**Background**

A restaurant group with some 300 family restaurants wants a tape-guided food delivery robot: a human-sized figure of a waitress that carries two trays from the kitchen to the tables. Restaurant staff change often and have no technical training. The group's own travelling fitters look after every site with hand tools.

**Goals**

- Carry 5 kg on each tray. Each tray has a flat area of at least 330 x 200 mm, takes dishes 100 mm high, stands between 800 and 1,250 mm above the floor, and goes through the dishwasher.
- Travel at 0.7 m/s and run for 5 hours on a charge, at about 60 W. Recharge overnight from the group's 24 V, 3 A chargers.
- Turn round within a circle of 1.3 m.
- Stop from full speed within 0.3 m on wet tile, climb and hold on ramps of 1 in 12, and cross 5 mm door strips.
- Notice people and furniture in its path, up to tray height, and halt before it touches them.
- When stopped or flat, be wheeled away by one person without tools.

**Constraints**

- At most 700 mm wide, 900 mm long and 1,750 mm high, and 70 kg.
- All sites have magnetic tape 50 mm wide and 125 kHz cards in the floor. Orders are entered on the group's tablet, 239 x 159 x 7.5 mm, fed by USB.
- Indoor use at 10 to 35 °C, with wet floors, spilled drinks and daily wiping. Surfaces that carry dishes must suit food contact under Regulation (EC) 1935/2004.
- 200 robots a year, at a works cost of 3,500 euros each and at most 60,000 euros of tooling.
- The maker is a general equipment builder with machining, sheet-metal, welding, plastics and electronics shops. Its regular suppliers cover castings, forgings, extrusions, mouldings, laminates, rubber, springs, printed parts and circuit boards.

**Design reasoning**

**Ten kilos of dishes at arm's length**

The trays decide the balance, so I start there. The flat area plus sloping walls and a rim makes each tray 420 x 274 mm. To hang clear of the figure, their middle comes 367 mm ahead of the body's axis. I estimate 55 kg empty, but size everything for 700 N laden, which allows 61 kg.

A steered wheel with a fixed axle 170 mm behind the middle would turn about that axle. The tray corners would then sweep a radius of √(674² + 210²) = 706 mm, a circle of 1.41 m, which is too wide. Two driven wheels in line with the middle turn it on the spot: √(504² + 210²) = 546 mm, or 1.09 m. I take those, and steer by their difference in speed.

Four 50 mm swivel castors keep it upright, as far out as they can turn inside a base ring of 291 mm inner radius. With the front pair trailing, the dishes' 98 N acts 180 mm ahead of their contact, 18 N m. Two lead batteries of 6 kg each, low and behind the axle, answer with 118 N x 0.335 m = 39 N m. A lithium pack would cost more and take away weight that I need there. The blocks give 24 V x 20 Ah = 480 Wh. With two thirds usable, that is 320 / 60 = 5.3 hours. A 3 A charger puts 20 Ah back in about 7 hours, plus the final taper.

**Six wheels on an uneven floor**

With four castors fixed to the chassis, rigid drive wheels would lose the floor at every ramp. At the foot of a 1 in 12 ramp the axle must drop 187 / 12 / 2 = 7.8 mm below the castors' line, so each drive wheel gets 9 mm of travel each way on a swing arm. A 75 N spring acts 148 mm behind the pivot and the wheel 90 mm behind it: 75 x 148 / 90 = 123 N, and the unit's own weight brings that to about 155 N per wheel.

The pivot lies 90 mm ahead of the axle and 90 mm above the floor, so a wheel gains as much load as it pushes. The price is that it loses as much as it brakes.

On the ramp the robot needs 58 N for the slope, 36 N to speed up at 0.5 m/s² and about 10 N for rolling. Two bought 24 V, 60 W brushed gearmotors give 2 x 3.8 N m / 0.0635 m = 120 N rated and 236 N at peak. At 120 rpm a 127 mm wheel could run 0.8 m/s; the controller holds it to 0.7. At the top of its travel the spring adds about 45 N, so a pushing wheel bears 155 + 45 + 118 = 318 N. With the thrust itself, that puts 340 N on the gearhead's shaft, which is rated for 450 N. The wheel runs 55 mm outboard of the pivot's middle, so that load twists the two bronze bushes with 17.5 N m, or 490 N each over their 36 mm spacing. Direct load and thrust bring the worse one to about 630 N, or 4.2 MPa on 10 x 15 mm.

Spring-applied brakes hold 2 x 3 / 0.0635 = 94 N without current, against the ramp's 58. A knob on the back of the skirt frees both by Bowden cables, and switches at the brake levers then keep the robot from driving.

**A skeleton, so that the figure carries nothing**

Half the trays, dishes and rack, with one arm's weight, bring about 29 N m to each shoulder. The shells could carry that, but plastic creeps under a standing load and the trays would sink. So a welded S235 skeleton carries it: a 40 x 40 x 2 mm pole and spine, shoulder bars, and arm cores of 22 x 4 mm tube. The pole sees 58 N m / 3,670 mm³ = 16 MPa, and with the spine it lets the trays' front edge drop about 2 mm. The arm cores see 29 N m / 874 mm³ = 33 MPa, and with the shoulders they add about 3 mm. The arms are fixed, as joints would add cost and carry no more dishes. Each arm ends in a tongue on two dowels, where four screws hold it.

The tooling limit settles the skin. Injection moulds for a dozen large shells would far exceed 60,000 euros, and hand-laid laminate needs hours of labour for each robot. I vacuum form torso, head, arms, neck and waist band from 3 mm ABS, in shapes that draw from their tools. Torso and head part along the sides, with lips bonded behind the seams; the arms' halves are bonded together. Hands and most lips are printed, as a few hundred a year don't pay for a mould.

The skirt is a closed bell 608 mm across, so it is rotationally moulded. I choose nylon because it takes gloss paint. Nylon swells in damp air, so its hem screws sit in radial slots with 2 mm of play each way. Its neck slides on a 120 mm sleeve, and the waist band starts 14 mm above its shoulder.

Chassis, decks and brackets are laser-cut sheet, folded where needed, which takes no tooling. Pillars and spring posts are turned, and the pivot blocks milled. The trays are drawn from 0.8 mm stainless 304, smooth enough for food and dishwashers. They rest over pins on a rack of 2 mm stainless sides and lift out by hand.

**Leads, spills and getting inside**

I buy the tape sensor, card reader, five ultrasonic sensors, tilt sensor, tablet mounting pads, converter and fuses. Three circuit boards are our own: controller, motor driver and face. The stop button on the back drops the drive relay and sets the brakes, while the logic stays on. One loom climbs the pole to two plugs at the waist and one at each shoulder, so the upper body parts without cutting a lead. Motor leads have slack for the suspension.

Torso, band and skirt overlap like tiles, and both hatches have gaskets. The rear hatch opens 196 mm wide for batteries 181 mm wide.

Assembly runs upward: chassis with castors and drive units, middle deck and pole, batteries, upper deck with the boards, then a drive test, with test switches plugged in at the waist, before any skin goes on. Skirt, spine, torso front, arms, torso back, head and rack follow. Later, each drive unit drops out below after its leads, its release cable, one stop screw and four block screws. Batteries come out through the rear hatch, and the boards on the upper deck are reached through a second one.

**Check against the brief**

- Payload: met at rest, with 33 MPa in the arm cores against 235 at yield; the welds' fatigue is still to be worked out. Flat area: met, 367 x 221 mm for 330 x 200. Dish height: met, about 125 mm at the flat area's rear edge, under the forearms. Tray height: met, from the lower floor at 888 to the upper rim at 1,131 mm. Washing: met with bare stainless 304. Food contact: not shown until the steel's supplier confirms it under Regulation (EC) 1935/2004.
- Speed: met, 0.8 m/s geared for 0.7. Running time: 5.3 hours calculated, to be tested; blocks that lose over 6% with age miss the 5 hours, so larger ones are needed. Charging: met, at about 7 hours plus taper, if the group's charger suits lead batteries.
- Turning: met, 1.09 m of 1.3.
- Stopping: missed with dishes toward the trays' front, otherwise to be tested. Slowing at the usual 0.5 m/s² takes 0.49 m, so only the brakes can meet this. At a friction of 0.3 the wheels grip with 0.3 x 310 / 1.3 = 72 N, which gives 0.24 m and leaves 0.08 s for the brakes to act. Under full braking the rear castors only just stay down, and dishes set toward the trays' front would lift them. The front castors must move forward, which takes a larger base ring and skirt, and perhaps more travel at the drive wheels.
- Ramp: met on dry floor, as climbing takes 104 N of 120 rated and holding 58 of the brakes' 94; to be tested on wet, as holding takes a friction of 58 / (310 - 58) = 0.23. Door strip: to be tested on dry floor, missed on wet. I estimate 180 N for a 6 mm edge and about 160 N for 5 mm, within the motors' peak, but on wet tile the wheels grip with only 0.3 x 310 / 0.7 = 133 N, so it may stall there. The drive wheels themselves take a friction of √(63.5² - 58.5²) / 58.5 = 0.42 to climb 5 mm, so it needs tyres that grip wet tile well above that. Even 0.42 would give 0.42 x 310 / 0.58 = 224 N to push the castors over.
- Obstacles: missed at tray height. The beams reach only about 710 mm high at the trays' front edge. What stands only higher is found by touch, when the thrust rises about 30 N. There is no bumper, and no sensor looks to the rear. Distance sensors must be added that cover everything from the top of the beams to the upper tray's rim, ahead and where the trays swing, and the way back. They take more plugs on the controller.
- Wheeling away: to be tested on level floor, with about 25 N expected; missed from rest against a 5 mm strip. There the freed drive wheels take about 0.42 x 310 = 130 N, but 43 N at the back's height lifts a castor, so a low handle must be added.
- Size: met, 608 x 808 x 1,550 mm of 700 x 900 x 1,750. Mass: 55 kg estimated, to be weighed.
- Tablet: met, by a cradle 240 x 160 mm inside and a USB lead. Tape and cards: to be tested, with the sensors 28 and 30 mm above the floor. Charger: the group must tell us its plug and charging voltage, as the socket is a three-pin GX16. Spills, wiping and room temperature: to be tested, once the six open vent slots in the rear hatch and the two vent holes in the skirt's front, which all face slightly upward, have hoods. Hand-tool service: the screws allow it, but how a fitter raises 55 kg to drop a drive unit must be worked out.
- Works cost and tooling: not costed against the 3,500 and 60,000 euros, so quotes must be had before release. Lead batteries, brushed motors, fixed arms, formed shells and untooled sheet metal serve it.

One more weakness: I estimate that a sideways push of 37 N at shoulder height lifts a castor. A harder one could tip it onto a guest, so the base must be widened within the 700 mm limit, and weighted low if that isn't enough.

None of this is in the model that follows yet. Its release waits for these changes, tried on wet tile, wet ramps and door strips, with the dishes at the trays' front, and with pushes from every side.

design.py (build123d, millimetres) builds the pieces and their assembly, and ends with product, the parts list, where each made piece names the folder of its shop programs. Its other words: bodies: what moves as one, the first standing still; joins: how the copies of a body hold; joints: a tree, each at 0 in the pose drawn; holds_by: the pair that keeps a setting, or hand, or load; flexible: thin and springy; stops: copies that meet at the end of a range; couples: gears, screws, belts and cables; rolls: how it runs on the floor; springs: their two ends; cables: drawn only; order: each copy with the way it comes from, and how far; show: about six seconds of the product at work; along: threaded on before the wire is fixed; in_place: wound, tied or threaded where it sits; carries: the load of its use; yearly: how many are made in a year; spec: the ratings, loads, sizes and flows of such a product; drives: what moves each axis; tools: tool points with their payload. Part 1 of 4:

FILE: design.py
"""Restaurant waitress robot: a tape-guided differential drive under a figure that holds two trays. It faces -y, so its left is +x."""

import math
from functools import cache

from build123d import *


# ---------------------------------------------------------------- sizes: skin
WALL, THIN_WALL, SEAM, BOND = 3, 2, 0.2, 0.16
LIP, LIP_T, LIP_GRIP = 12, 4, 20  # a lip bonded behind each seam: overlap, thickness, overlap where it is screwed
FLOOR_GAP, HEM_Z, WAIST_Z, BAND_Z, COLLAR_Z, HEIGHT = 20, 70, 858, 920, 1260, 1550
SKIRT_WALL, HEM_EDGE, WAIST_EDGE = 4, 14, 8
INSERT_D, INSERT_L, INSERT_FLANGE, INSERT_RISE = 6.4, 7, 11, 1  # chassis and hatches are clamped on the inserts' flanges, not on the plastic
SKIRT_Z = HEM_Z + INSERT_RISE
SKIRT = [(304, HEM_Z), (302, 130), (292, 210), (277, 300), (254, 405), (227, 507), (196, 604), (165, 700), (138, 778), (104, 862)]  # radius, height
SKIRT_NECK_R, SKIRT_TOP = 76, 910  # its neck stands inside the waist band and keeps spills out
HEM_OPENING, WAIST_OPENING, BAND_OPENING = 540, 121.5, 121  # the waist opening slides on the column's sleeve
SONAR_HIGH, SONAR_LOW, SONAR_WEDGE = 544, 382, 18  # with the wedge the upper four look level and the low one 5 degrees down
SONAR_THREAD, SONAR_HOLE, SONAR_KEYWAY = 18, 18.5, 3  # a notch at the top of each hole takes the sensor's key, so that the wedge stands thick side up
SONAR_BARREL, SONAR_WASHER, SONAR_SQUEEZE, SONAR_NUT = (3, 18, 22), (24, 18.2, 2), 0.2, (24, 4)  # depths of the key, the thread and the tail; a nut clamps it on a rubber washer
SONARS = [(-54, SONAR_HIGH), (-18, SONAR_HIGH), (18, SONAR_HIGH), (54, SONAR_HIGH), (0, SONAR_LOW)]  # degrees from the front, height
VENT_HOLE, VENTS = 4, [(-10.5, 775), (10.5, 775)]
RELEASE_AT, RELEASE_THREAD, RELEASE_HOLE = (138, 400), 12, 12.5  # the knob that frees the brakes stands beside the rear hatch
HATCHES = {"rear": (237, 257, 10.5, 232, 300), "board": (165, 565, 20, 196, 160)}  # y, z, lean, width, height
HATCH_LAND, HATCH_CORNER, HATCH_EDGE, HATCH_DRAFT, GASKET_T = 18, 12, 14, 12, 1.5
HATCH_FALL = 7  # the sill of each hatch's well falls outward by so many degrees: it sheds spills, and draws from the mould's rear half
BAND_W, BAND_D, BAND_DRAFT, BAND_EDGE, BAND_STEP = 196, 182, 2, 5, 6.5
BAND_TOP = 930  # the band steps in and rises inside the torso's hem, which it centres and which drips onto it
WAIST_GAP = 14  # between the dry skirt and the band: room for the moulding's scatter, and for the nylon to grow with damp and warmth
SHOULDER_X, SHOULDER_Z = 148, 1183
TORSO = [  # height, half width, depth behind, depth in front, fullness behind, fullness in front
    (900, 91, 87, 87, 2, 2), (BAND_Z, 95, 88, 88, 2, 2), (980, 111, 90, 102, 2.2, 2.1), (1040, 127, 97, 127, 2.4, 2.2), (1100, 142, 101, 149, 2.5, 2.2),
    (1150, 154, 99, 151, 2.5, 2.1), (1195, 161, 88, 122, 2.5, 2), (1222, 157, 77, 97, 2.4, 2), (1237, 143, 70, 78, 2.2, 2), (1249, 101, 64, 64, 2, 2),
    (COLLAR_Z, 62, 60, 56, 2, 2), (1276, 50, 50, 42, 2, 2), (1290, 46, 46, 32, 2, 2)]
BACK_Y, BACK_Z, BACK_WALL = 91, 1105, 3.2  # the flat that carries the switches
FLANK_LIP, SHOULDER_LIP = [(100, 940), (144.5, 1110)], [(145, 1236), (68, 1258)]  # x and z of their ends on the seam
FLANK_Y, FLANK_ZS = 11, (952, 1000)  # screws through the back half into the flank lips
CRADLE, TABLET_LEAN = (244, 164), 38
TABLET_W, TABLET_H, TABLET_T, DISPLAY = 239, 159, 7.5, (210, 130)
TABLET_TAPE, TAPE_AT, PLUG_GAP = (20, 20, 3), (65, 55), 16  # four pads behind the tablet, and a gap in the lower rim for its plug
KEY_GAP, KEY_GAP_X, TABLET_KEYS = 60, -62, [(-15, 10), (9, 22)]  # a gap in the upper rim; in it the power and the volume key: from its middle, length
PUSH_SLOT, PUSH_AT = (70, 24), (98, -28)  # where the cradle overhangs the chest, fingers push the tablet out from behind
CHEST_Y, CHEST_Z = -122, 1178  # middle of the cradle's back
NECK_R, NECK_TOP, NECK_SCREW_Z, NECK_NOTCH = 46, 1346, 1291, 24
NECK = [(60, COLLAR_Z + SEAM), (52, 1268), (47.5, 1280), (NECK_R + 0.5, NECK_SCREW_Z), (NECK_R - 0.6, 1308), (NECK_R - 2.7, NECK_TOP)]  # radius, height
HEAD_Y, HEAD_Z, CHEEK_X, FACE_Y, NAPE_Y = -14, 1437, 87, -81, 109
HEAD = [  # from its middle toward the back, half width, half height, fullness
    (FACE_Y, 84, 66, 3.8), (-75, 90, 76, 3.2), (-62, 97, 89, 2.6), (-42, 105, 102, 2.25), (-20, 111, 111, 2.05), (0, 113, 113, 2),
    (25, 110, 110, 2), (50, 101, 101, 2), (72, 87, 87, 2), (90, 68, 68, 2), (102, 49, 49, 2), (NAPE_Y, 30, 30, 2)]
CHEEK_LIP, CROWN_LIP = 4.5, 72  # to each side of an ear pod's seam, and of the middle
WINDOW_W, WINDOW_H, WINDOW_Z, FACE_OPENING, FACE_CORNER = 163, 125, -3, (130, 96), 16
MASK, MASK_CORNER, MASK_T = (152, 114), 32, 1
WINDOW = [(-3, -1), (0, 0), (4, 2), (7, 7), (9, 19), (10.5, 42)]  # rise, step in from its rim
EAR_R, EAR_Z, EAR_X, EAR_EDGE, EAR_BLEND, GRILLE_D = 42, 14, 130, 5, 4, 72
EAR_FOOT = [(57, 82), (48, 98), (44, 113)]  # radius, distance from the middle
ARM_X, TOE_IN, WRIST_Y, HAND_TOP, ARMPIT_Z, ARMPIT_SLOPE = 163, 6, -272, 1081, 1090, 15
ARM = [  # y and z of the front and of the back outline, depth inward, depth outward
    (-9, 1236, 9, 1236, 12, 8), (-20, 1233, 20, 1233, 26, 20), (-31, 1225, 31, 1225, 36, 32), (-41, 1209, 41, 1209, 42, 43), (-47, 1185, 45, 1185, 42, 49),
    (-52, 1152, 40, 1148, 34, 50), (-62, 1096, 23, 1082, 23, 50), (-74, 1038, 7, 1016, 22, 48), (-82, 1000, -12, 952, 28, 44), (-86, 982, -27, 903, 33, 40),
    (-90, 975, -50, 873, 35, 38), (-95, 973, -84, 872, 34, 36), (-102, 976, -118, 898, 33, 34), (-120, 988, -156, 928, 32, 32), (-172, 1022, -206, 971, 29, 29),
    (-232, 1059, -248, 1008, 26, 26), (WRIST_Y, 1080, WRIST_Y, 1027, 25, 25), (-292, 1089, -292, 1040, 25, 25)]
HAND = [  # from the wrist, inner edge, outer edge, depth under the palm
    (-BOND / 2, -25, 25, 54), (-20, -28, 28, 42), (-45, -33, 32, 33), (-80, -35, 34, 25), (-115, -32, 31, 16), (-140, -26, 25, 11), (-151, -17, 16, 8), (-155, -8, 7, 5)]
THUMB_R, THUMB_ROOT, THUMB_L, THUMB_SPREAD = 8, (-18, -30), 60, 24
TRAY_W, TRAY_D, TRAY_H, TRAY_T, TRAY_Y = 420, 274, 41, 0.8, -367
TRAY_RIM, TRAY_SLOPE, TRAY_CORNER, TRAY_EDGE, TRAY_LIP = 13.5, 7, 28, 9, 3.2
TRAY_DROP, TRAY_TURN = 4, 2  # the rim is turned down in the die, not rolled
TRAY_Z = (928, 1130)  # under each rim
RACK_X, RACK_L, RACK_T, RACK_FLANGE = 214, 226, 2, 16.5
ARCH_W, ARCH_H, ARCH_Z = 190, 72, 952
CORNER_WINDOW = [(97, 1034), (62, 1034), (97, 1002)]
EYES = [(side * (36 + 7.5 * k), 28 - 7 * abs(k)) for side in (-1, 1) for k in range(-3, 4)]  # lamps behind the window
MOUTH = [(8 * k, -42 + 4 * abs(k)) for k in range(-2, 3)]
SWITCH_BOX, SWITCH_EDGE, SWITCH_Y, SWITCH_Z = (22, 50, 80), 5, -377, 1087
FAR = 2000


# ---------------------------------------------------------------- places and patterns
def up(x, y, z):
    return Location((x, y, z))


def down(x, y, z):
    return Location((x, y, z), (180, 0, 0))


def facing(point, way):
    return Location(Plane(point, z_dir=way))


def lying(at, z):
    """at: x, y and so many degrees about z."""
    return Location((*at[:2], z), (0, 0, at[2]))


def laid(at, spots):
    """Where the spots of a part fall that lies there."""
    return [tuple((lying(at, 0) * up(x, y, 0)).position)[:2] for x, y in spots]


def four(x, y, y0=0):
    return [(i * x, y0 + j * y) for i in (-1, 1) for j in (-1, 1)]


def two(x, y=0):
    return [(-x, y), (x, y)]


def circle(d, count, start=0):
    return [(d / 2 * math.cos(a), d / 2 * math.sin(a)) for k in range(count) for a in [math.radians(start + 360 * k / count)]]


def between(x0, x1, y0, y1, z0, z1):
    """A block between two x, two y and two z."""
    return Solid.make_box(abs(x1 - x0), abs(y1 - y0), abs(z1 - z0), Plane((min(x0, x1), min(y0, y1), min(z0, z1))))


# ---------------------------------------------------------------- sizes: inside
CLEAR = {3: 3.4, 4: 4.5, 5: 5.5, 6: 6.6, 8: 9}
LIP_INSERT, STANDOFF_HOLE, STANDOFF_H = (5, 5), 4.2, 6  # insert: outside, length
DOWEL, DOWEL_HOLE, DOWEL_SLOT = (5, 12), 5.1, 7  # ISO 2338; of each pair one enters a hole and one a slot
CLINCH = {3: (4.2, 6.3, 1.5), 4: (5.4, 7.9, 2), 6: (8.7, 11, 4)}  # self-clinching nuts: hole, body, height
BOARD_T, BOARD_CORNER, BOARD_HOLE = 1.6, 4, 3.2
SHEET, PLATE, DECK_T, BRACKET_T, FLANGE_T = 2, 3, 4, 4, 6
# Chassis
CHASSIS_R, CHASSIS_Z = 291, HEM_Z - DECK_T
DRIVE_OPENING = [(120, -38, 38), (206, -103, 78), (243, -70, 70)]  # out to x, from y, to y: motors, swing arms, wheels. Each drive unit drops out through it
HEM_SCREWS, HEM_SLOT = circle(556, 6, 30), 9.5  # radial slots let the skirt swell
CASTORS = [(-128, -205), (-172, 170), (128, -205), (172, 170)]  # as far out as they can swivel inside the base ring: the front pair against the trays, the rear pair against a push from the side
CASTOR_HOLES, CASTOR_D, CASTOR_TRAIL, CASTOR_PLATE = four(19, 19), 50, 18, 2.5
CASTOR_SEATS = [(x, y, math.degrees(math.atan2(y, x))) for x, y in CASTORS]
CASTOR_SCREWS = [spot for seat in CASTOR_SEATS for spot in laid(seat, CASTOR_HOLES)]
PILLAR_D, PILLAR_L, PILLAR_THREAD = 18, 190, 20
LOWER_PILLARS, UPPER_PILLARS = four(105, 92), four(140, 70)
MIDDLE_Z = HEM_Z + PILLAR_L
UPPER_Z = MIDDLE_Z + DECK_T + PILLAR_L
MIDDLE_DECK, UPPER_DECK, UPPER_OPENING = (372, 236), (320, 296), 126
GROMMET_HOLE, CHASSIS_GROMMET, DECK_GROMMETS = 22, (75, -145), [*two(75, -84), (88, 0)]
BATTERY, BATTERY_Y, BATTERY_Z = (181, 77, 167), 148, HEM_Z + SHEET  # 12 V 20 Ah block
BATTERY_YS = (BATTERY_Y - 39, BATTERY_Y + 39)
TERMINAL, NOTCH, POST, LUG_T = (79, 24), (23, 27, 14), (12, 5), 0.8  # its terminals are sunk in two corners; those of both blocks meet in the middle, behind the deck's edge
POST_Z, POST_PITCH = BATTERY[2] - NOTCH[2] + POST[1], BATTERY_YS[1] - BATTERY_YS[0] - 2 * TERMINAL[1]
TRAY_INSIDE, TRAY_WALL, TRAY_TONGUE, STRAP_W, PAD_T, PAD_GAP = (183, 157), 12, 60, 40, 10, 7
STRAP_Z, STRAP_BACK = SHEET + BATTERY[2] + PAD_GAP, TRAY_INSIDE[1] / 2 + 2 * SHEET  # its underside over the chassis, the middle of its leg
STRAP_SCREWS = two(10, STRAP_BACK + 13)
STRAP_STANDOFF, STRAP_HEXAGON, STRAP_STUD, STRAP_THREAD = 60, 13, 10, 12  # the strap's foot stands higher than the rear hatch's sill, so that it draws straight out
TAPE_SENSOR, TAPE_Y, TAPE_Z, TAPE_BRACKET = (156, 53, 31), -197, 28, (120, 30, 36)
TAPE_SCREWS, BRACKET_SCREWS = two(45, 15), two(45, TAPE_Y + 20)
READER, READER_Y, READER_SPACER = (70, 46, 14), -115, 22
READER_SCREWS = two(READER[0] / 2 + 7, READER_Y)
# Drive unit, distances from the robot's middle
WHEEL_D, WHEEL_W, WHEEL_X, HUB_D, HUB_RIM, HUB_WEB, HUB_BOSS = 127, 35, 220, 108, 4, 6, (32, 28)
AXLE_Z, HUB_X = WHEEL_D / 2, WHEEL_X - WHEEL_W / 2
HUB_END = HUB_X + HUB_BOSS[1]
SWING_X, SWING_W, SWING_TOP, SWING_BORE = 165, 60, 115, 40
SWING_CHEEK, SWING_TAIL, SWING_SHORT = 44, 75, -50  # the outer cheek's reach round the axle; y of the web's end and of the inner cheek's
SWING_OUT, SWING_IN = SWING_X + SWING_W / 2, SWING_X - SWING_W / 2
PIVOT_Y, PIVOT_Z, PIVOT_D, PIVOT_NOSE = -90, 90, 10, 12
BLOCK, BLOCK_BOSS, BLOCK_FOOT, BLOCK_SCREWS = (51, 67, 47), 26, 10, four(15, 9, -35)  # its foot lies under the chassis, its boss against the opening's edge
BLOCK_Z = CHASSIS_Z - BLOCK_FOOT
BUSH_D, BUSH_L, BUSH_FLANGE = 14, 15, (18, 1.25)
BUSH_BORE = PIVOT_D + 0.03  # reamed oversize, as it closes when the bush is pressed in
GEARHEAD, MOTOR, BRAKE, ENCODER, MOTOR_SHAFT, SHAFT_COLLAR = (80, 45), (60, 90), (58, 28), (44, 12), 15, 20  # 80 frame gearmotor
GEARHEAD_X, GEARHEAD_SCREWS = SWING_OUT - PLATE, circle(94, 4, 45)
BRAKE_X = GEARHEAD_X - GEARHEAD[1] - MOTOR[1] - BRAKE[1]
LEVER, LEVER_X, LEVER_PIVOT, LEVER_EYE, LEVER_PIN = (12, 3), 6, 24, 70, 4  # each brake's release lever: width and thickness; from the brake's tail; its pivot and its eye over the axle
LEVER_SWING, RELEASE_STROKE, BOWDEN_D, BOWDEN_BEND = 10, 8, 4, 30
RELEASE_NOSE, RELEASE_BARREL, RELEASE_ROD, RELEASE_KNOB = 7, (18, 30), (6, -24, 16), (32, 8, 30)  # from the skirt's face. Barrel: across, depth; rod and knob: across, from, to
SHAFT_END, SHAFT_THREAD = HUB_END - 1 - GEARHEAD_X, 11
KEY, KEY_SEAT, KEYWAY, KEY_X = (5, 20), 3, 9.8, 216  # DIN 6885
END_WASHER = (22, 3)
SPRING_Y, SPRING, SPRING_COILS, SPRING_FREE = 58, (29, 2.5, 70), 12, 112  # outside, wire, fitted: 1.8 N a mm and 75 N, which with the unit's weight is 155 N on the wheel
POST_D, GUIDE_D, BUFFER_T, BUFFER_BORE, STOP_SHOULDER, GUIDE_Z, STOP_SLOT = 32, 22, 6, 9.6, 50, 137.5, (20, 13)
SWING = 5.9  # degrees each way, 9 at the wheel
# Column
POLE, POLE_WALL, POLE_CORNER = 40, 2, 4
FOOT, FOOT_SCREWS, FOOT_Z = 120, four(45, 45), MIDDLE_Z + DECK_T
SLEEVE, WAIST_SCREWS, WAIST_DOWELS, BAND_SCREWS = (120, 2, 30), four(38, 27), two(50), four(49, 49)  # sleeve: outside, wall, length
LOOM_HOLE, LOOM_Y, WAIST_SOCKET, ARM_SOCKET = 22, 39, 20, 12
SOCKET_DEPTH, SOCKET_NOSE, PLUG_TOP = 20, 9, 38  # from the face of the socket's plate
POLE_TOP, SPINE_Z, HEAD_FLANGE_Z, HEAD_FLANGE_D = BAND_TOP - FLANGE_T, BAND_TOP + FLANGE_T, 1386, 78
TIE, TIE_ZS, TIE_ROOM = (4.8, 1.2), (610, 800), 3.5
HEAD_SCREWS, HEAD_LOOM_Y, EAR_HOLE = [(-30, 0), (30, 0), (0, -30)], 35, 12
BAR_D, BAR_WALL, BAR_Y = 25, 4, -4  # thick walled, as the flange's welds bring the trays' 29 N m into one side of the bar
ARM_PLATE_D, ARM_LOOM = 76, (23, 0, 8)
LAP, LAP_H, LAP_Y = (92, 146), 50, BAR_Y + BAR_D / 2 + FLANGE_T  # each arm's tongue lies on the back of a flange along the shoulder bar: from x to x, height, y of the joint
LAP_DOWELS, ARM_SOCKET_AT = [(sum(LAP) / 2, z) for z in (16, -16)], (78, -25)
SHOULDER_SCREWS = [(x + dx, z) for x, z in LAP_DOWELS for dx in (-15, 15)]
ARM_PLATE_X = SHOULDER_X + SEAM + WALL + SEAM
CORE_D, CORE_WALL, CORE_TOP, ELBOW, WRIST_Z = 22, 4, 1212, (-65, 905), 1055  # thick walled, as the mitred elbow carries the trays
HAND_PLATE_W, HAND_PLATE, HAND_SCREWS, HAND_LEAD_Y = 26, (-276, -398), (-335, -388), -324
NECK_BOSS_D, NECK_BOSS_THREAD, SHOULDER_OPENING = 8, 7, 67
CHEST_SCREWS, PLUG_AT, PLUG_HOLE = four(37.5, 37.5, 22), (0, 8), 20
SCREEN_BRACKET, BACK_BRACKET, BACK_WINDOW, BACK_SCREWS = (92, -25, 65, 4), (90, 124), (46, 92), four(34, 42)
STOP_AT, STOP_HOLE, POWER_AT, POWER_HOLE = (0, 22), 22.5, (0, -26), 19.5
SOCKET_AT, SOCKET_HOLE, LOUVRE, LOUVRE_PITCH = (-60, 62), 16.5, (110, 4), 14
BEARER_W, BEARER_UP, RACK_SCREWS = 110, 29, two(43, 1101)
TRAY_PINS, PIN = four(203.5, 80), (4, 10)  # each tray lies on the rack's flanges over four pins, and lifts out for washing
SWITCH_SCREWS, SWITCH_LEAD = (-30, 30), (-17, 8, 6)
# Head, from its middle
FRAME_Z = HEAD_FLANGE_Z + FLANGE_T - HEAD_Z
FACE_STANDOFF, FACE_SPACER, FRAME_BACK, FRAME_SIDE, FRAME_TAB, FRAME_CHEEK = 10, (6, 3.2, 4), 86, 80, 44, 78  # spacer: outside, bore, height
FRAME_FRONT = FACE_Y + WALL + FACE_STANDOFF + BOARD_T + FACE_SPACER[2]
FACE_SCREWS, NAPE_SCREWS, EAR_SCREWS, SOUND_HOLE = four(72, 22), two(14), two(31), 46
SPEAKER, EAR_STANDOFF, GRILLE_T, EAR_LEAD = (50, 18, 2), 45, 2, 12
# Electrics
RAIL, RAIL_Y, RAIL_SCREWS = (170, 35, 7.5), 95, two(76)  # TS 35
RAIL_SPACER, UNIT_L, UNIT_RECESS = (15, 4.3, 15), 90, 5.5  # on its spacers the rail takes the longest units of DIN 43880 clear over the pole's foot and its screws
RAIL_UNITS = {  # x, width, height
    "Fuse holder": (-63, 18, 62), "Circuit breaker": (-44.5, 18, 68), "Logic fuse holder": (-26, 18, 62), "Drive relay": (2, 36, 60), "Ground terminal": (36, 12, 42), "Charge fuse holder": (54, 18, 62)}
CONVERTER, CONVERTER_AT, AMPLIFIER, AMPLIFIER_AT = (74, 60, 30), (0, -108, 0), (70, 45, 22), (-112, 0, -90)
TILT_SENSOR, TILT_AT = (36, 36, 15), (-95, -108, 0)
CONTROLLER, CONTROLLER_AT, CONTROLLER_HOLES = (170, 76), (0, 106, 0), [*four(80, 16), (-10, -12), (-10, 12)]
DRIVER, DRIVER_AT, DRIVER_HOLES = (120, 72), (112, 0, 90), [*four(55, 31), (14, 31), (-14, -31)]
FACE_BOARD, FACE_PLUG = (154, 100), (0, -8)
FRONT_PLUGS = {"tilt": -52, "driver": -33, "sonars": -8, "right encoder": 14, "left encoder": 31, "reader": 48, "tape": 69}
REAR_PLUGS = {"supply": -75, "power switch": -61, "converter": -47, "coil": -34, "stop": -23, "levers": -11, "charger": 2, "switches": 18, "tablet": 35, "face": 52, "voice": 68}
CONTROLLER_PLUGS = {**{name: (x, -29) for name, x in FRONT_PLUGS.items()}, **{name: (x, 29) for name, x in REAR_PLUGS.items()}, "monitor": (56, 8)}
DRIVER_PLUGS = {"right motor": (-32, -26), "left motor": (32, -26), "right brake": (-54, -20), "left brake": (54, -20), "drive supply": (0, 26), "signal": (0, -29), "feedback": (0, -19)}


# ---------------------------------------------------------------- skin
def even(rows, count):
    """Rows at even steps, on curves that pass through the given ones and never overshoot them."""
    steps = [max(math.dist(a[:2], b[:2]), math.dist(a[2:4], b[2:4]), math.dist((a[1], a[4]), (b[1], b[4])), math.dist((a[1], a[5]), (b[1], b[5]))) for a, b in zip(rows, rows[1:])]
    rates = [[(v - u) / h for u, v in zip(a, b)] for a, b, h in zip(rows, rows[1:], steps)]
    slopes = [rates[0], *([2 * p * q / (p + q) if p * q > 0 else 0 for p, q in zip(a, b)] for a, b in zip(rates, rates[1:])), rates[-1]]
    out = []
    for i in range(count):
        s, k = i * sum(steps) / (count - 1), 0
        while k < len(steps) - 1 and s > steps[k]:
            s, k = s - steps[k], k + 1
        t, h = s / steps[k], steps[k]
        out.append([(1 + 2 * t) * (1 - t) ** 2 * a + t * (1 - t) ** 2 * h * p + t * t * (3 - 2 * t) * b + t * t * (t - 1) * h * q for a, b, p, q in zip(rows[k], rows[k + 1], slopes[k], slopes[k + 1])])
    return out


def ring(row, count=28):
    """Points round one section. It spans (u0, v0) to (u1, v1), and is so deep and so full (2 an ellipse) below and above that line."""
    u0, v0, u1, v1, below, above, full_below, full_above = row
    middle, half, points = Vector(u0 + u1, v0 + v1) / 2, Vector(u1 - u0, v1 - v0) / 2, []
    for k in range(count):
        c, s = math.sin(2 * math.pi * k / count), -math.cos(2 * math.pi * k / count)
        depth, n = (above, full_above) if s > 0 else (below, full_below)
        points.append(middle + (half * c + Vector(0, 0, depth * s)) / (abs(c) ** n + abs(s) ** n) ** (1 / n))
    return points


def body(rows, wall=0, count=26, at=Plane.XY, side=0, hung=False):
    """A smooth solid through the rows; with a wall, the room inside it. side: only a little more than the half below (-1) or above (1). hung: the tops of its sections lie in one line."""
    rows = even(rows, count)
    rings = [[p - Vector(0, 0, row[5] * hung) for p in ring(row)] for row in rows]
    if wall:
        inner = []
        for k, points in enumerate(rings):
            before, after, middle = rings[max(k - 1, 0)], rings[min(k + 1, count - 1)], sum(points, Vector()) / len(points)
            normals = [(points[(i + 1) % len(points)] - points[i - 1]).cross(after[i] - before[i]).normalized() for i in range(len(points))]
            inward = math.copysign(wall, normals[0].dot(middle - points[0]))
            inner.append([p + n * inward for p, n in zip(points, normals)])
        for k in (0, -1):  # both ends are flat
            u0, v0, u1, v1 = rows[k][:4]
            way, middle = Vector(v0 - v1, u1 - u0).normalized(), sum(inner[k], Vector()) / len(inner[k])
            inner[k] = [p - way * way.dot(p - middle) for p in inner[k]]
        rings = inner
    rings = [[at.from_local_coords(p) for p in points] for points in rings]
    if side:
        arcs = [points[5:24] if side > 0 else points[19:] + points[:10] for points in rings]
        return Solid.make_loft([Wire([Edge.make_spline(arc, parameters=list(range(len(arc)))), Edge.make_line(arc[-1], arc[0])]) for arc in arcs])
    return Solid.make_loft([Wire([Edge.make_spline(points, periodic=True, parameters=list(range(len(points) + 1)))]) for points in rings])


def inside(profile, wall):
    """Points of the line that runs a wall inside a profile (radius, height) which rises."""
    line = Edge.make_spline([Vector(p) for p in profile])
    return [line @ (k / 16) + Vector(-(line % (k / 16)).Y, (line % (k / 16)).X) * wall for k in range(17)]


CHEST = Plane((0, CHEST_Y, CHEST_Z), x_dir=(1, 0, 0), z_dir=(0, -math.cos(math.radians(TABLET_LEAN)), math.sin(math.radians(TABLET_LEAN))))
TABLET = CHEST.offset(SHEET + TABLET_TAPE[2])
HATCH_SEATS = {name: Plane((0, y, z), x_dir=(-1, 0, 0), z_dir=Vector(0, 1, 0).rotate(Axis.X, lean)) for name, (y, z, lean, _, _) in HATCHES.items()}
HATCH_OPENINGS = {name: (w - 2 * HATCH_LAND, h - 2 * HATCH_LAND, HATCH_CORNER) for name, (*_, w, h) in HATCHES.items()}
HATCH_SCREWS = {name: four((w - HATCH_LAND) / 2, h / 2 - 30) for name, (*_, w, h) in HATCHES.items()}
SOCKET = HATCH_SEATS["rear"].location * up(*SOCKET_AT, INSERT_RISE + SHEET)
BACK = Plane((0, BACK_Y, BACK_Z), x_dir=(-1, 0, 0), z_dir=(0, 1, 0))
HEAD_AT = Location((0, HEAD_Y, HEAD_Z))
FACE = Plane((0, FACE_Y, WINDOW_Z), x_dir=(1, 0, 0), z_dir=(0, -1, 0))  # in the head
NECK_SEAT = Plane((0, -HEAD_Y, HEAD_Z - HEIGHT), x_dir=(1, 0, 0), z_dir=(0, 0, -1))  # likewise


def arm_at(side):
    """The frame of the arm on that side: its shells part at x = 0."""
    return Location((side * ARM_X, 0, 0), (0, 0, -side * TOE_IN))


def on_skirt(angle, z):
    """The plane that touches the skirt so many degrees from its front, at that height."""
    line, low, high = Edge.make_spline([Vector(p) for p in SKIRT]), 0, 1
    for _ in range(30):
        low, high = ((low + high) / 2, high) if (line @ ((low + high) / 2)).Y < z else (low, (low + high) / 2)
    out, rise = Vector(0, -1, 0).rotate(Axis.Z, angle), line % low
    return Plane(out * (line @ low).X + Vector(0, 0, z), x_dir=Vector(1, 0, 0).rotate(Axis.Z, angle), z_dir=out * rise.Y - Vector(0, 0, rise.X))


RELEASE = on_skirt(*RELEASE_AT)


def hatch_well(name, wall):  # the flat seat of a hatch
    lean, width, height = HATCHES[name][2:]
    with BuildPart() as well:
        for rise in (-wall, 70):
            grow, sill = (wall / math.cos(math.radians(draft)) + rise * math.tan(math.radians(draft)) for draft in (HATCH_DRAFT, lean + HATCH_FALL))
            with BuildSketch(HATCH_SEATS[name].offset(rise)):
                with Locations((0, (grow - sill) / 2)):
                    RectangleRounded(width + 2 * (7 + grow), height + 2 * 7 + grow + sill, 20 + grow)
        loft(ruled=True)
        fillet(well.faces().sort_by(Axis.Y)[0].edges(), 3 + wall)
    return well.part


@cache
def skirt_body(wall=0):
    line = inside(SKIRT, wall) if wall else [Vector(p) for p in SKIRT]
    with BuildPart() as bell:
        with BuildSketch(Plane.XZ) as profile:
            with BuildLine():
                Spline(*line)
                Polyline(line[-1], (0, line[-1].Y), (0, line[0].Y), line[0])
            make_face()
            with Locations((0, (SKIRT_Z + WAIST_Z) / 2)):
                Rectangle(FAR, WAIST_Z - SKIRT_Z - 2 * wall, mode=Mode.INTERSECT)
            with Locations((0, SKIRT_TOP - wall)):
                Rectangle(SKIRT_NECK_R - wall, SKIRT_TOP - WAIST_Z, align=(Align.MIN, Align.MAX))
            corners = profile.vertices().filter_by(lambda v: v.X > 1).sort_by(Axis.Y)
            root, shoulder = corners[1:3].sort_by(Axis.X)
            for corner, radius in ((corners[0], HEM_EDGE - wall), (shoulder, WAIST_EDGE - wall), (root, WAIST_EDGE + wall), (corners[-1], WAIST_EDGE - wall)):
                fillet(profile.vertices().sort_by_distance(corner)[0], radius)
        revolve(axis=Axis.Z)
    with BuildPart() as skirt:
        add(bell.part)
        for name in HATCHES:
            add(hatch_well(name, wall), mode=Mode.SUBTRACT)
            fillet(skirt.edges(Select.NEW), WAIST_EDGE - wall)
    return skirt.part


def make_skirt():
    with BuildPart() as skirt:
        add(skirt_body())
        add(skirt_body(SKIRT_WALL), mode=Mode.SUBTRACT)
        for z, opening in ((SKIRT_Z, HEM_OPENING), (SKIRT_TOP, WAIST_OPENING)):
            with Locations((0, 0, z)):
                Cylinder(opening / 2, 3 * SKIRT_WALL, mode=Mode.SUBTRACT)
        for name, seat in HATCH_SEATS.items():
            with BuildSketch(seat):
                RectangleRounded(*HATCH_OPENINGS[name])
            extrude(amount=2 * SKIRT_WALL, both=True, mode=Mode.SUBTRACT)
        for place, d in skirt_holes():
            with Locations(place):
                Cylinder(d / 2, 3 * SKIRT_WALL, mode=Mode.SUBTRACT)
    return skirt.part


def skirt_holes():
    """Where the skirt is drilled, each place looking out of the wall, and how wide."""
    return [*((seat * up(0, SONAR_HOLE / 2, 0), SONAR_KEYWAY) for seat in sonar_seats()), *((seat, SONAR_HOLE) for seat in sonar_seats()), (RELEASE.location, RELEASE_HOLE),
            *((on_skirt(*v).location, VENT_HOLE) for v in VENTS), *((place, INSERT_D) for place in skirt_inserts())]


def sonar_seats():
    return [on_skirt(*spot).location for spot in SONARS]


def skirt_inserts():
    return [*(down(x, y, SKIRT_Z) for x, y in HEM_SCREWS), *hatch_screws()]


def hatch_screws():
    return [seat.location * up(x, y, 0) for name, seat in HATCH_SEATS.items() for x, y in HATCH_SCREWS[name]]


@cache
def band_body(wall=0):
    """A cup upside down: its side, a step at 45 degrees, a spigot and a roof."""
    slope, knee = math.tan(math.radians(BAND_DRAFT)), BAND_Z - 1 - BAND_STEP
    drop = wall * math.tan(math.radians((45 - BAND_DRAFT) / 2))
    rows = [(WAIST_Z - 4, (WAIST_Z - 4 - knee) * slope), (knee - drop, -drop * slope), (knee + BAND_STEP - drop, BAND_STEP - drop * slope), (BAND_TOP - wall, BAND_STEP + (BAND_TOP - wall - knee - BAND_STEP) * slope)]
    with BuildPart() as cup:
        for z, inset in rows:
            with BuildSketch(Plane.XY.offset(z)):
                Ellipse(BAND_W / 2 - wall - inset, BAND_D / 2 - wall - inset)
        loft(ruled=True)
        for (z, _), radius in zip(rows[1:], (BAND_EDGE - wall, BAND_EDGE - WALL + wall, BAND_EDGE - wall)):
            fillet(min(cup.edges().filter_by(lambda e: e.is_closed), key=lambda e: abs((e @ 0).Z - z)), radius)
    return cup.part


def make_waist_band():
    with BuildPart() as band:
        add(band_body())
        add(between(-FAR, FAR, -FAR, FAR, 0, WAIST_Z + WAIST_GAP), mode=Mode.SUBTRACT)
        add(band_body(WALL), mode=Mode.SUBTRACT)
        with Locations((0, 0, BAND_TOP)):
            Cylinder(BAND_OPENING / 2, 3 * WALL, mode=Mode.SUBTRACT)
            with Locations(*BAND_SCREWS):
                Cylinder(CLEAR[4] / 2, 3 * WALL, mode=Mode.SUBTRACT)
    return band.part


@cache
def torso_body(wall=0):
    with BuildPart() as torso:
        add(body([(-w, z, w, z, *depths) for z, w, *depths in TORSO], wall, 40, Plane.XZ))
        split(bisect_by=CHEST.offset(-wall), keep=Keep.BOTTOM)
        split(bisect_by=BACK.offset(-BACK_WALL if wall else 0), keep=Keep.BOTTOM)
    return torso.part


def torso_half(way):
    with BuildPart() as half:
        add(torso_body())
        add(between(-SHOULDER_X, SHOULDER_X, way * SEAM / 2, way * FAR, BAND_Z, COLLAR_Z), mode=Mode.INTERSECT)
        add(torso_body(WALL), mode=Mode.SUBTRACT)
    return half.part


def chest_holes():
    return [*((x, y, CLEAR[4]) for x, y in CHEST_SCREWS), (*PLUG_AT, PLUG_HOLE)]


def back_holes():
    return [*((x, y, CLEAR[4]) for x, y in BACK_SCREWS), (*STOP_AT, STOP_HOLE), (*POWER_AT, POWER_HOLE)]


def make_torso_front():
    with BuildPart() as front:
        add(torso_half(-1))
        for x, y, d in chest_holes():
            with Locations(CHEST.location * up(x, y, 0)):
                Cylinder(d / 2, 3 * WALL, mode=Mode.SUBTRACT)
    return front.part


@cache
def flank_screws(side):
    """Each place looks out of the torso's back half, beside the seam."""
    return [facing(*max(torso_body().find_intersection_points(Axis((0, FLANK_Y, z), (side, 0, 0))), key=lambda hit: side * hit[0].X)) for z in FLANK_ZS]


def make_torso_back():
    with BuildPart() as back:
        add(torso_half(1))
        for x, y, d in back_holes():
            with Locations(BACK.location * up(x, y, 0)):
                Cylinder(d / 2, 3 * WALL, mode=Mode.SUBTRACT)
        with Locations(*flank_screws(1), *flank_screws(-1)):
            Cylinder(CLEAR[4] / 2, 3 * WALL, mode=Mode.SUBTRACT)
    return back.part


def torso_lip(ends, thick, reach):
    """A strip along the left seam that follows the inside of both halves and is flat behind."""
    start, end = (Vector(p) for p in ends)
    out = Vector(end.Y - start.Y, start.X - end.X).normalized()
    with BuildPart() as lip:
        with BuildSketch(Plane.XZ.offset(LIP)):
            Polygon(start - out * (WALL + thick), start + out * WALL, end + out * WALL, end - out * (WALL + thick), align=None)
        extrude(amount=-LIP - reach)
        add(torso_body(WALL + BOND), mode=Mode.INTERSECT)
    return lip.part


@cache
def make_left_flank_lip():
    with BuildPart() as lip:
        add(torso_lip(FLANK_LIP, LIP_T + WALL, LIP_GRIP))
        drill(flank_screws(1), LIP_INSERT[0], 5 * WALL)
    return lip.part


def make_right_flank_lip():
    return mirror(make_left_flank_lip(), Plane.YZ)


@cache
def make_left_shoulder_lip():
    return torso_lip(SHOULDER_LIP, LIP_T, LIP)


def make_right_shoulder_lip():
    return mirror(make_left_shoulder_lip(), Plane.YZ)


@cache
def neck_body(wall=0):
    line = [Vector(p) for p in NECK] if not wall else inside(NECK, wall)
    with BuildPart() as neck:
        with BuildSketch(Plane.XZ):
            with BuildLine():
                Spline(*line)
                Polyline(line[-1], (line[-1].X - 1, NECK_TOP + 12), (0, NECK_TOP + 12), (0, COLLAR_Z - 10), (line[0].X + 10, COLLAR_Z - 10), line[0])
            make_face()
        revolve(axis=Axis.Z)
    return neck.part


NECK_SCREWS = [facing((0, way * (NECK_R + 0.6), NECK_SCREW_Z), (0, way, 0)) for way in (-1, 1)]


def make_neck():
    with BuildPart() as neck:
        add(neck_body())
        add(between(-FAR, FAR, -FAR, FAR, NECK[0][1], NECK_TOP), mode=Mode.INTERSECT)
        add(neck_body(WALL), mode=Mode.SUBTRACT)
        with Locations(*NECK_SCREWS):
            Cylinder(CLEAR[3] / 2, 4 * WALL, mode=Mode.SUBTRACT)
    return neck.part


@cache
def head_body(wall=0):
    first = HEAD[0]
    rows = [(first[0] - 3, first[1] - 5, first[2] - 7, first[3]), *HEAD, (NAPE_Y + 3, 14, 14, 2)]
    with BuildPart() as head:
        add(body([(-w, y, w, y, h, h, n, n) for y, w, h, n in rows], wall, 28))
        add(between(-FAR, FAR, FACE_Y + wall, NAPE_Y - wall, -FAR, FAR), mode=Mode.INTERSECT)
    return head.part


def head_half(way):
    with BuildPart() as half:
        add(head_body())
        add(between(-CHEEK_X, CHEEK_X, way * SEAM / 2, way * FAR, -FAR, FAR), mode=Mode.INTERSECT)
        add(head_body(WALL), mode=Mode.SUBTRACT)
        with BuildSketch(NECK_SEAT):
            Circle(NECK_R)
            if way > 0:  # straight sides let it slide on round the neck
                Rectangle(2 * NECK_R, NECK_R, align=(Align.CENTER, Align.MIN))
        extrude(amount=NECK_NOTCH, both=True, mode=Mode.SUBTRACT)
    return half.part


def make_head_front():
    with BuildPart() as front:
        add(head_half(-1))
        with BuildSketch(FACE):
            RectangleRounded(*FACE_OPENING, FACE_CORNER)
            with Locations(*FACE_SCREWS):
                Circle(CLEAR[3] / 2)
        extrude(amount=-2 * WALL, mode=Mode.SUBTRACT)
    return front.part


def make_head_back():
    with BuildPart() as back:
        add(head_half(1))
        with BuildSketch(Plane.XZ.offset(-NAPE_Y)):
            with Locations(*NAPE_SCREWS):
                Circle(CLEAR[3] / 2)
        extrude(amount=2 * WALL, mode=Mode.SUBTRACT)
    return back.part


def head_lip(x0, x1, reach, low):
    """What lies close behind the head's shells, between two x, so far to each side of their seam, and above a height."""
    with BuildPart() as lip:
        add(head_body(WALL + BOND))
        add(between(x0, x1, -reach, reach, low, FAR), mode=Mode.INTERSECT)
        add(head_body(WALL + BOND + WALL), mode=Mode.SUBTRACT)
    return lip.part


def make_crown_lip():
    return head_lip(-CROWN_LIP, CROWN_LIP, LIP, 0)


@cache
def make_cheek_lip():  # a ring behind the ear pod's seam, which also lines up the head's halves
    return head_lip(CHEEK_X - CHEEK_LIP, CHEEK_X + CHEEK_LIP, FAR, -FAR)


@cache
def ear_body(wall=0):
    line = [*EAR_FOOT, (EAR_R, EAR_X)]
    line = inside(line, wall) if wall else [Vector(p) for p in line]
    with BuildPart() as pod:
        with BuildSketch(Plane((0, 0, EAR_Z), x_dir=(0, -1, 0), z_dir=(0, 0, 1))) as profile:
            with BuildLine():
                Spline(*line)
                Polyline(line[-1], (0, line[-1].Y), (0, line[0].Y), line[0])
            make_face()
            Rectangle(FAR, 2 * (EAR_X - wall), mode=Mode.INTERSECT)
            fillet(profile.vertices().filter_by(lambda v: v.X > 1).sort_by(Axis.Y)[-1], EAR_EDGE - wall)
        revolve(axis=Axis((0, 0, EAR_Z), (1, 0, 0)))
        add(head_body(wall))
        fillet(pod.edges(Select.NEW), EAR_BLEND + wall)
    return pod.part


@cache
def make_left_ear_pod():
    with BuildPart() as pod:
        add(ear_body())
        add(between(CHEEK_X + SEAM, FAR, -FAR, FAR, -FAR, FAR), mode=Mode.INTERSECT)
        add(ear_body(WALL), mode=Mode.SUBTRACT)
        with BuildSketch(Plane.YZ.offset(EAR_X)):  # sound opening and screw holes
            with Locations((0, EAR_Z)):
                Circle(SOUND_HOLE / 2)
                with Locations(*EAR_SCREWS):
                    Circle(CLEAR[3] / 2)
        extrude(amount=-2 * WALL, mode=Mode.SUBTRACT)
    return pod.part


def make_right_ear_pod():
    return mirror(make_left_ear_pod(), Plane.YZ)


@cache
def window_body(wall=0):
    rows = [(step - WINDOW_W / 2, rise, WINDOW_W / 2 - step, rise, WINDOW_H / 2 - step, WINDOW_H / 2 - step, n, n) for rise, step in WINDOW for n in [4 - max(step, 0) / 24]]
    return body(rows, wall, 22, Plane.XZ)


def make_face_window():
    with BuildPart() as window:
        add(window_body())
        add(between(-FAR, FAR, -FAR, FAR, 0, FAR), mode=Mode.INTERSECT)
        add(window_body(THIN_WALL), mode=Mode.SUBTRACT)
    return window.part


SHOULDER = arm_at(1).inverse() * Plane.YZ.offset(SHOULDER_X + SEAM).location  # the left arm's seat, in its own frame


@cache
def arm_body(way, wall=0):
    with BuildPart() as arm:
        add(body([(*row, 2.3, 2.1) for row in ARM], wall, 64, Plane.YZ, way))
        if way < 0:
            z, slope = ARMPIT_Z - wall * math.tan(math.radians(ARMPIT_SLOPE / 2)), math.tan(math.radians(ARMPIT_SLOPE))
            with BuildSketch(Plane(SHOULDER * Plane.YZ.location)):  # the flat that lies against the torso, and its run-out
                Polygon((FAR, wall), (z, wall), (z - 70, wall - 70 * slope), (z - 70, -60), (FAR, -60), align=None)
            extrude(amount=110, both=True, mode=Mode.SUBTRACT)
    return arm.part


def arm_half(way):
    with BuildPart() as half:
        add(arm_body(way))
        add(between(way * BOND / 2, way * FAR, WRIST_Y, FAR, 0, FAR), mode=Mode.INTERSECT)
        add(arm_body(way, WALL), mode=Mode.SUBTRACT)
    return half.part


@cache
def make_left_arm_outer_shell():
    return arm_half(1)


@cache
def make_left_arm_inner_shell():
    with BuildPart() as shell:
        add(arm_half(-1))
        with Locations(SHOULDER * up(0, SHOULDER_Z, 0)):  # the core's tongue passes here
            Cylinder(SHOULDER_OPENING / 2, 3 * WALL, mode=Mode.SUBTRACT)
    return shell.part


def make_right_arm_outer_shell():
    return mirror(make_left_arm_outer_shell(), Plane.YZ)


def make_right_arm_inner_shell():
    return mirror(make_left_arm_inner_shell(), Plane.YZ)


@cache
def make_left_hand():
    plate = HAND_TOP - FLANGE_T - 0.1
    with BuildPart() as hand:
        add(body([(x0, WRIST_Y + y, x1, WRIST_Y + y, deep * (1 - top), deep * top, 2.2, 2.2 + min(-y / 20, 2)) for y, x0, x1, deep in HAND for top in [max(0.5 + y / 200, 0.3)]], count=16, at=Plane.XY.offset(HAND_TOP - SEAM), hung=True))
        add(digit(THUMB_R, THUMB_L).moved(Location((THUMB_ROOT[0], WRIST_Y + THUMB_ROOT[1], HAND_TOP - THUMB_R - 4), (0, 0, -THUMB_SPREAD))))
        # a channel for the hand plate, room for the core tube and a way for the switch's lead
        add(between(-HAND_PLATE_W / 2 - 0.3, HAND_PLATE_W / 2 + 0.3, WRIST_Y + 5, HAND_PLATE[1] - 1, plate, FAR), mode=Mode.SUBTRACT)
        for y, floor in ((WRIST_Y + 1, HAND_TOP - 50), (HAND_LEAD_Y - 5, plate - 13)):
            with BuildSketch(Plane.XZ.offset(-y)):
                with Locations((0, floor + 40)):
                    RectangleRounded(HAND_PLATE_W + 4, 80, 13)
        loft(mode=Mode.SUBTRACT)
        add(between(0, FAR, HAND_LEAD_Y - 3.5, HAND_LEAD_Y + 3.5, plate - 8, FAR), mode=Mode.SUBTRACT)
    return hand.part


def digit(radius, length):
    """A thumb along -y with a round tip."""
    with BuildPart() as finger:
        with BuildSketch():
            with BuildLine():
                Polyline((0, -length), (0, 0), (radius, 0), (radius, radius - length))
                RadiusArc((radius, radius - length), (0, -length), radius)
            make_face()
        revolve(axis=Axis.Y)
    return finger.part


def make_right_hand():
    return mirror(make_left_hand(), Plane.YZ)


@cache
def make_ear_grille():
    with BuildPart() as grille:
        with BuildSketch():
            Circle(GRILLE_D / 2)
            with Locations((0, 0), *circle(14, 6), *circle(27, 12), *circle(40, 18)):  # sound holes
                Circle(1.5, mode=Mode.SUBTRACT)
            pierce(EAR_SCREWS, CLEAR[3])
        extrude(amount=GRILLE_T)
    return grille.part


def make_face_mask():
    with BuildPart() as mask:
        with BuildSketch():
            RectangleRounded(*MASK, MASK_CORNER)
            RectangleRounded(*FACE_OPENING, FACE_CORNER, mode=Mode.SUBTRACT)
            pierce(FACE_SCREWS, CLEAR[3])
        extrude(amount=MASK_T)
    return mask.part


def hatch(name, louvres, socket=False):
    width, height = HATCHES[name][3:]
    with BuildPart() as door:
        with BuildSketch():
            RectangleRounded(width, height, HATCH_EDGE)
            pierce(HATCH_SCREWS[name], CLEAR[6])
            if socket:
                pierce([SOCKET_AT], SOCKET_HOLE)
            for k in range(louvres):
                with Locations((0, 52 - height / 2 + LOUVRE_PITCH * k)):
                    SlotOverall(*LOUVRE, mode=Mode.SUBTRACT)
        extrude(amount=SHEET)
    return door.part


def make_rear_hatch():  # to the batteries, fuses, breaker and relay
    return hatch("rear", 6, socket=True)


def make_board_hatch():  # to the boards and their plugs; it has no slots, as it lies above them
    return hatch("board", 0)


def hatch_gasket(name):
    """It hangs under its hatch, and is squeezed to the height of the inserts' flanges."""
    with BuildPart() as gasket:
        with BuildSketch():
            RectangleRounded(*HATCHES[name][3:], HATCH_EDGE)
            RectangleRounded(*HATCH_OPENINGS[name], mode=Mode.SUBTRACT)
            pierce(HATCH_SCREWS[name], INSERT_FLANGE + 0.5)
        extrude(amount=-GASKET_T)
    return gasket.part


def make_rear_gasket():
    return hatch_gasket("rear")


def make_board_gasket():
    return hatch_gasket("board")


# ---------------------------------------------------------------- sheet metal
def pierce(spots, d):
    """Round holes in the sketch that is being drawn."""
    with Locations(*spots):
        Circle(d / 2, mode=Mode.SUBTRACT)


def dowel_holes(spots):
    """A hole at the first spot, and at the second a slot that points to it."""
    (x0, y0), (x1, y1) = spots
    pierce(spots[:1], DOWEL_HOLE)
    with Locations(spots[1]):
        SlotOverall(DOWEL_SLOT, DOWEL_HOLE, rotation=math.degrees(math.atan2(y1 - y0, x1 - x0)), mode=Mode.SUBTRACT)


def drill(places, d, depth):
    """Round holes in the part that is being built, so deep to both sides of each place."""
    with Locations(*places):
        Cylinder(d / 2, 2 * depth, mode=Mode.SUBTRACT)


def folded(corners, t, plane):
    """The section of a sheet whose middle runs through the corners; each bend has an inside radius of one thickness."""
    corners, sides = [Vector(c) for c in corners], []
    ways = [(b - a).normalized() for a, b in zip(corners, corners[1:])]
    for off in (t / 2, -t / 2):
        last, edges = corners[0] + Vector(-ways[0].Y, ways[0].X) * off, []
        for corner, a, b in zip(corners[1:], ways, ways[1:]):
            reach = 1.5 * t * math.tan(math.radians(a.get_angle(b)) / 2)
            start, end = corner - a * reach + Vector(-a.Y, a.X) * off, corner + b * reach + Vector(-b.Y, b.X) * off
            edges += [Edge.make_line(last, start), Edge.make_tangent_arc(start, a, end)]
            last = end
        sides.append([*edges, Edge.make_line(last, corners[-1] + Vector(-ways[-1].Y, ways[-1].X) * off)])
    ends = [Edge.make_line(sides[0][0] @ 0, sides[1][0] @ 0), Edge.make_line(sides[0][-1] @ 1, sides[1][-1] @ 1)]
    return plane * Face(Wire([*sides[0], *sides[1], *ends]))

def under_tray(rise):
    """What lies under the tray's sheet, so far up into its thickness: a ridge for the rim round the bowl's hollow."""
    slope, low = math.tan(math.radians(TRAY_SLOPE)), -TRAY_H - 20
    with BuildPart() as bowl:
        for z in (rise - TRAY_H, 10):
            with BuildSketch(Plane.XY.offset(z)):
                less = rise - z * slope
                RectangleRounded(TRAY_W - 2 * (TRAY_RIM + less), TRAY_D - 2 * (TRAY_RIM + less), TRAY_CORNER - less)
        loft(ruled=True)
        fillet(bowl.edges().group_by(Axis.Z)[0], TRAY_EDGE - rise)
    with BuildPart() as ridge:
        for z in (low, rise):
            with BuildSketch(Plane.XY.offset(z)):
                less = TRAY_T - rise + (z + TRAY_DROP) * slope
                RectangleRounded(TRAY_W - 2 * less, TRAY_D - 2 * less, TRAY_CORNER + TRAY_RIM / 2 - less)
        loft(ruled=True)
        fillet(ridge.edges().group_by(Axis.Z)[-1], TRAY_TURN + rise)
        add(bowl.part, mode=Mode.SUBTRACT)
        fillet(ridge.edges(Select.NEW), TRAY_LIP + rise)
    return ridge.part


@cache
def make_tray():
    with BuildPart() as tray:
        add(under_tray(TRAY_T))
        add(under_tray(0), mode=Mode.SUBTRACT)
        with BuildSketch(Plane.XY.offset(-TRAY_DROP)):  # the trim
            Rectangle(FAR, FAR)
            RectangleRounded(TRAY_W - TRAY_RIM, TRAY_D - TRAY_RIM, TRAY_CORNER, mode=Mode.SUBTRACT)
        extrude(amount=-FAR, mode=Mode.SUBTRACT)
        drill([up(x, y, 0) for x, y in TRAY_PINS], CLEAR[5], 2 * TRAY_T)
    return tray.part


def rack_side(side):
    """x = 0 is its outer face, y = 0 the trays' middle."""
    (low, high), x = (z - TRAY_DROP - RACK_T / 2 for z in TRAY_Z), -side * RACK_T / 2
    with BuildPart() as plate:
        extrude(folded([(-side * RACK_FLANGE, low), (x, low), (x, high), (-side * RACK_FLANGE, high)], RACK_T, Plane.XZ), RACK_L / 2, both=True)
        with BuildSketch(Plane.YZ) as windows:
            with Locations((0, ARCH_Z)):
                Ellipse(ARCH_W / 2, ARCH_H)
                Rectangle(ARCH_W + 2, ARCH_H + 2, align=(Align.CENTER, Align.MAX), mode=Mode.SUBTRACT)
            for way in (-1, 1):
                add(Face(Wire.make_polygon([(way * y, z) for y, z in CORNER_WINDOW[::way]])))
            fillet(windows.vertices().filter_by(lambda v: abs(v.X) > 1), 2)
            with Locations(*RACK_SCREWS):
                Circle(CLEAR[5] / 2)
            with Locations(*[(SWITCH_Y - TRAY_Y, SWITCH_Z + z) for z in SWITCH_SCREWS]):
                Circle(CLEAR[3] / 2)
            with Locations((SWITCH_Y - TRAY_Y, SWITCH_Z + SWITCH_LEAD[0])):
                Circle(SWITCH_LEAD[1] / 2)
        extrude(amount=RACK_T, both=True, mode=Mode.SUBTRACT)
        drill([up(x - side * RACK_X, y, z) for x, y in TRAY_PINS for z in (low, high) if x * side > 0], PIN[0], RACK_T)
    return plate.part


def make_left_rack_side():
    return rack_side(1)


def make_right_rack_side():
    return rack_side(-1)


def hand_screws():
    return [tuple((arm_at(side) * up(0, y, 0)).position)[:2] for side in (-1, 1) for y in HAND_SCREWS]


def make_tray_bearer():  # it lies under the upper tray
    x = RACK_X - RACK_T - PLATE / 2
    with BuildPart() as bearer:
        extrude(folded([(-x, BEARER_UP), (-x, PLATE / 2), (x, PLATE / 2), (x, BEARER_UP)], PLATE, Plane.XZ), BEARER_W / 2, both=True)
        drill([up(x, y - TRAY_Y, 0) for x, y in hand_screws()], CLEAR[6], PLATE)
        drill([facing((0, y, z - HAND_TOP), (1, 0, 0)) for y, z in RACK_SCREWS], CLEAR[5], RACK_X)
        with BuildSketch():
            SlotOverall(190, BEARER_W - 50)
        extrude(amount=PLATE, mode=Mode.SUBTRACT)
    return bearer.part


def block_screws():
    return [(x + u, y + v) for side in (1, -1) for x, y in [(side * SWING_X, PIVOT_Y)] for u, v in BLOCK_SCREWS]


def strap_screws():
    return [(x, BATTERY_Y + y) for x, y in STRAP_SCREWS]


def make_chassis_plate():
    with BuildPart() as plate:
        with BuildSketch():
            Circle(CHASSIS_R)
            with BuildSketch(mode=Mode.SUBTRACT) as opening:
                for (x0, *_), (x, front, rear) in zip([(0,), *DRIVE_OPENING], DRIVE_OPENING):
                    with Locations(*two((x0 + x) / 2, (front + rear) / 2)):
                        Rectangle(x - x0, rear - front)
                fillet(opening.vertices(), 4)
            with Locations((0, BATTERY_Y)):
                RectangleRounded(TRAY_INSIDE[0] - 50, TRAY_INSIDE[1] - 60, 15, mode=Mode.SUBTRACT)
            with Locations(*[lying((x, y, math.degrees(math.atan2(y, x))), 0) for x, y in HEM_SCREWS]):
                SlotOverall(HEM_SLOT, CLEAR[5], mode=Mode.SUBTRACT)
            pierce(LOWER_PILLARS, CLEAR[8])
            pierce([CHASSIS_GROMMET], GROMMET_HOLE)
            pierce([*CASTOR_SCREWS, *block_screws(), *strap_screws()], CLINCH[6][0])
            pierce([*BRACKET_SCREWS, *READER_SCREWS], 4)
        extrude(amount=DECK_T)
    return plate.part


def make_base_ring():
    with BuildPart() as hoop:
        with BuildSketch():
            Circle(CHASSIS_R + SHEET)
            Circle(CHASSIS_R, mode=Mode.SUBTRACT)
        extrude(amount=HEM_Z - FLOOR_GAP)
    return hoop.part


def open_box(inside, high):
    """Sheet on z = 0 with its four sides folded up."""
    x, y = (size / 2 + SHEET / 2 for size in inside)
    with BuildPart() as box:
        extrude(folded([(-x, high), (-x, SHEET / 2), (x, SHEET / 2), (x, high)], SHEET, Plane.XZ), y - 1.5 * SHEET, both=True)
        extrude(folded([(-y, high), (-y, SHEET / 2), (y, SHEET / 2), (y, high)], SHEET, Plane.YZ), x - 4 * SHEET, both=True)
    return box.part


def make_battery_tray():  # the front block slides back in it, out from under the deck; the strap's tip enters the slot in its tongue
    front = -TRAY_INSIDE[1] / 2
    with BuildPart() as tray:
        add(open_box(TRAY_INSIDE, TRAY_WALL))
        add(between(-TRAY_TONGUE / 2, TRAY_TONGUE / 2, front - SHEET, front, TRAY_WALL, STRAP_Z + SHEET + 6))
        add(between(-STRAP_W / 2 - 1, STRAP_W / 2 + 1, front - SHEET, front, STRAP_Z - 3, STRAP_Z + SHEET), mode=Mode.SUBTRACT)
        with BuildSketch():
            RectangleRounded(TRAY_INSIDE[0] - 60, TRAY_INSIDE[1] - 70, 10)
        extrude(amount=SHEET, mode=Mode.SUBTRACT)
    return tray.part


def make_tablet_cradle():
    with BuildPart() as cradle:
        add(open_box([size - 2 * SHEET for size in CRADLE], SHEET + TABLET_TAPE[2] + TABLET_T))
        with BuildSketch():
            with Locations((0, -CRADLE[1] / 2)):
                RectangleRounded(PLUG_GAP, 8 * SHEET, SHEET)
            with Locations((KEY_GAP_X, CRADLE[1] / 2)):
                RectangleRounded(KEY_GAP, 8 * SHEET, SHEET)
            with Locations(*two(*PUSH_AT)):
                SlotOverall(*PUSH_SLOT, rotation=90)
            for x, y, d in chest_holes():
                with Locations((x, y)):
                    Circle(d / 2)
        extrude(amount=FAR, mode=Mode.SUBTRACT)
    return cradle.part


STRAP_TIP, STRAP_FOOT = -TRAY_INSIDE[1] / 2 - 10, STRAP_SCREWS[0][1] + 10


def make_battery_strap():  # it runs between the terminals, and its screws are reached from above through the rear hatch
    top, foot = STRAP_Z + SHEET / 2, STRAP_STANDOFF + SHEET / 2
    with BuildPart() as strap:
        extrude(folded([(STRAP_TIP, top), (STRAP_BACK, top), (STRAP_BACK, foot), (STRAP_FOOT, foot)], SHEET, Plane.YZ), STRAP_W / 2, both=True)
        drill([up(x, y, foot) for x, y in STRAP_SCREWS], CLEAR[6], SHEET)
    return strap.part


def make_battery_pad():  # the strap squeezes it onto the batteries
    with BuildPart() as pad:
        with BuildSketch():
            RectangleRounded(STRAP_W - 2, TRAY_INSIDE[1] - 20, 3)
        extrude(amount=-PAD_T)
    return pad.part


def make_tape_sensor_bracket():  # its slots set the reading height
    width, top, drop = TAPE_BRACKET
    with BuildPart() as bracket:
        extrude(folded([(top, -SHEET / 2), (SHEET / 2, -SHEET / 2), (SHEET / 2, -drop)], SHEET, Plane.YZ), width / 2, both=True)
        drill([up(x, y - TAPE_Y, 0) for x, y in BRACKET_SCREWS], CLEAR[4], SHEET)
        with BuildSketch(Plane.XZ):
            with Locations(*[(x, TAPE_Z + z - CHASSIS_Z) for x, z in TAPE_SCREWS]):
                SlotOverall(12, CLEAR[4], rotation=90)
            with Locations((0, TAPE_Z + TAPE_SENSOR[2] / 2 - CHASSIS_Z)):
                SlotOverall(20, 16, rotation=90)
        extrude(amount=-SHEET, mode=Mode.SUBTRACT)
    return bracket.part


def make_middle_deck():
    with BuildPart() as deck:
        with BuildSketch() as outline:
            Rectangle(*MIDDLE_DECK)
            chamfer(outline.vertices(), 42)
            fillet(outline.vertices(), 15)
            pierce([*LOWER_PILLARS, *UPPER_PILLARS, *FOOT_SCREWS, *two(SWING_X, SPRING_Y)], CLEAR[8])
            pierce(DECK_GROMMETS, GROMMET_HOLE)
            pierce([(x, RAIL_Y + y) for x, y in RAIL_SCREWS], 4)
        extrude(amount=DECK_T)
    return deck.part


def module_ears(size):
    return two(size[0] / 2 + 7)


MODULE_SCREWS = laid(CONVERTER_AT, module_ears(CONVERTER)) + laid(AMPLIFIER_AT, module_ears(AMPLIFIER)) + laid(TILT_AT, module_ears(TILT_SENSOR))
BOARD_SCREWS = laid(CONTROLLER_AT, CONTROLLER_HOLES) + laid(DRIVER_AT, DRIVER_HOLES)


def make_upper_deck():
    with BuildPart() as deck:
        with BuildSketch():
            RectangleRounded(*UPPER_DECK, 70)
            pierce([(0, 0)], UPPER_OPENING)
            pierce(UPPER_PILLARS, CLEAR[8])
            pierce(BOARD_SCREWS, STANDOFF_HOLE)
            pierce(MODULE_SCREWS, CLINCH[4][0])
        extrude(amount=SHEET)
    return deck.part
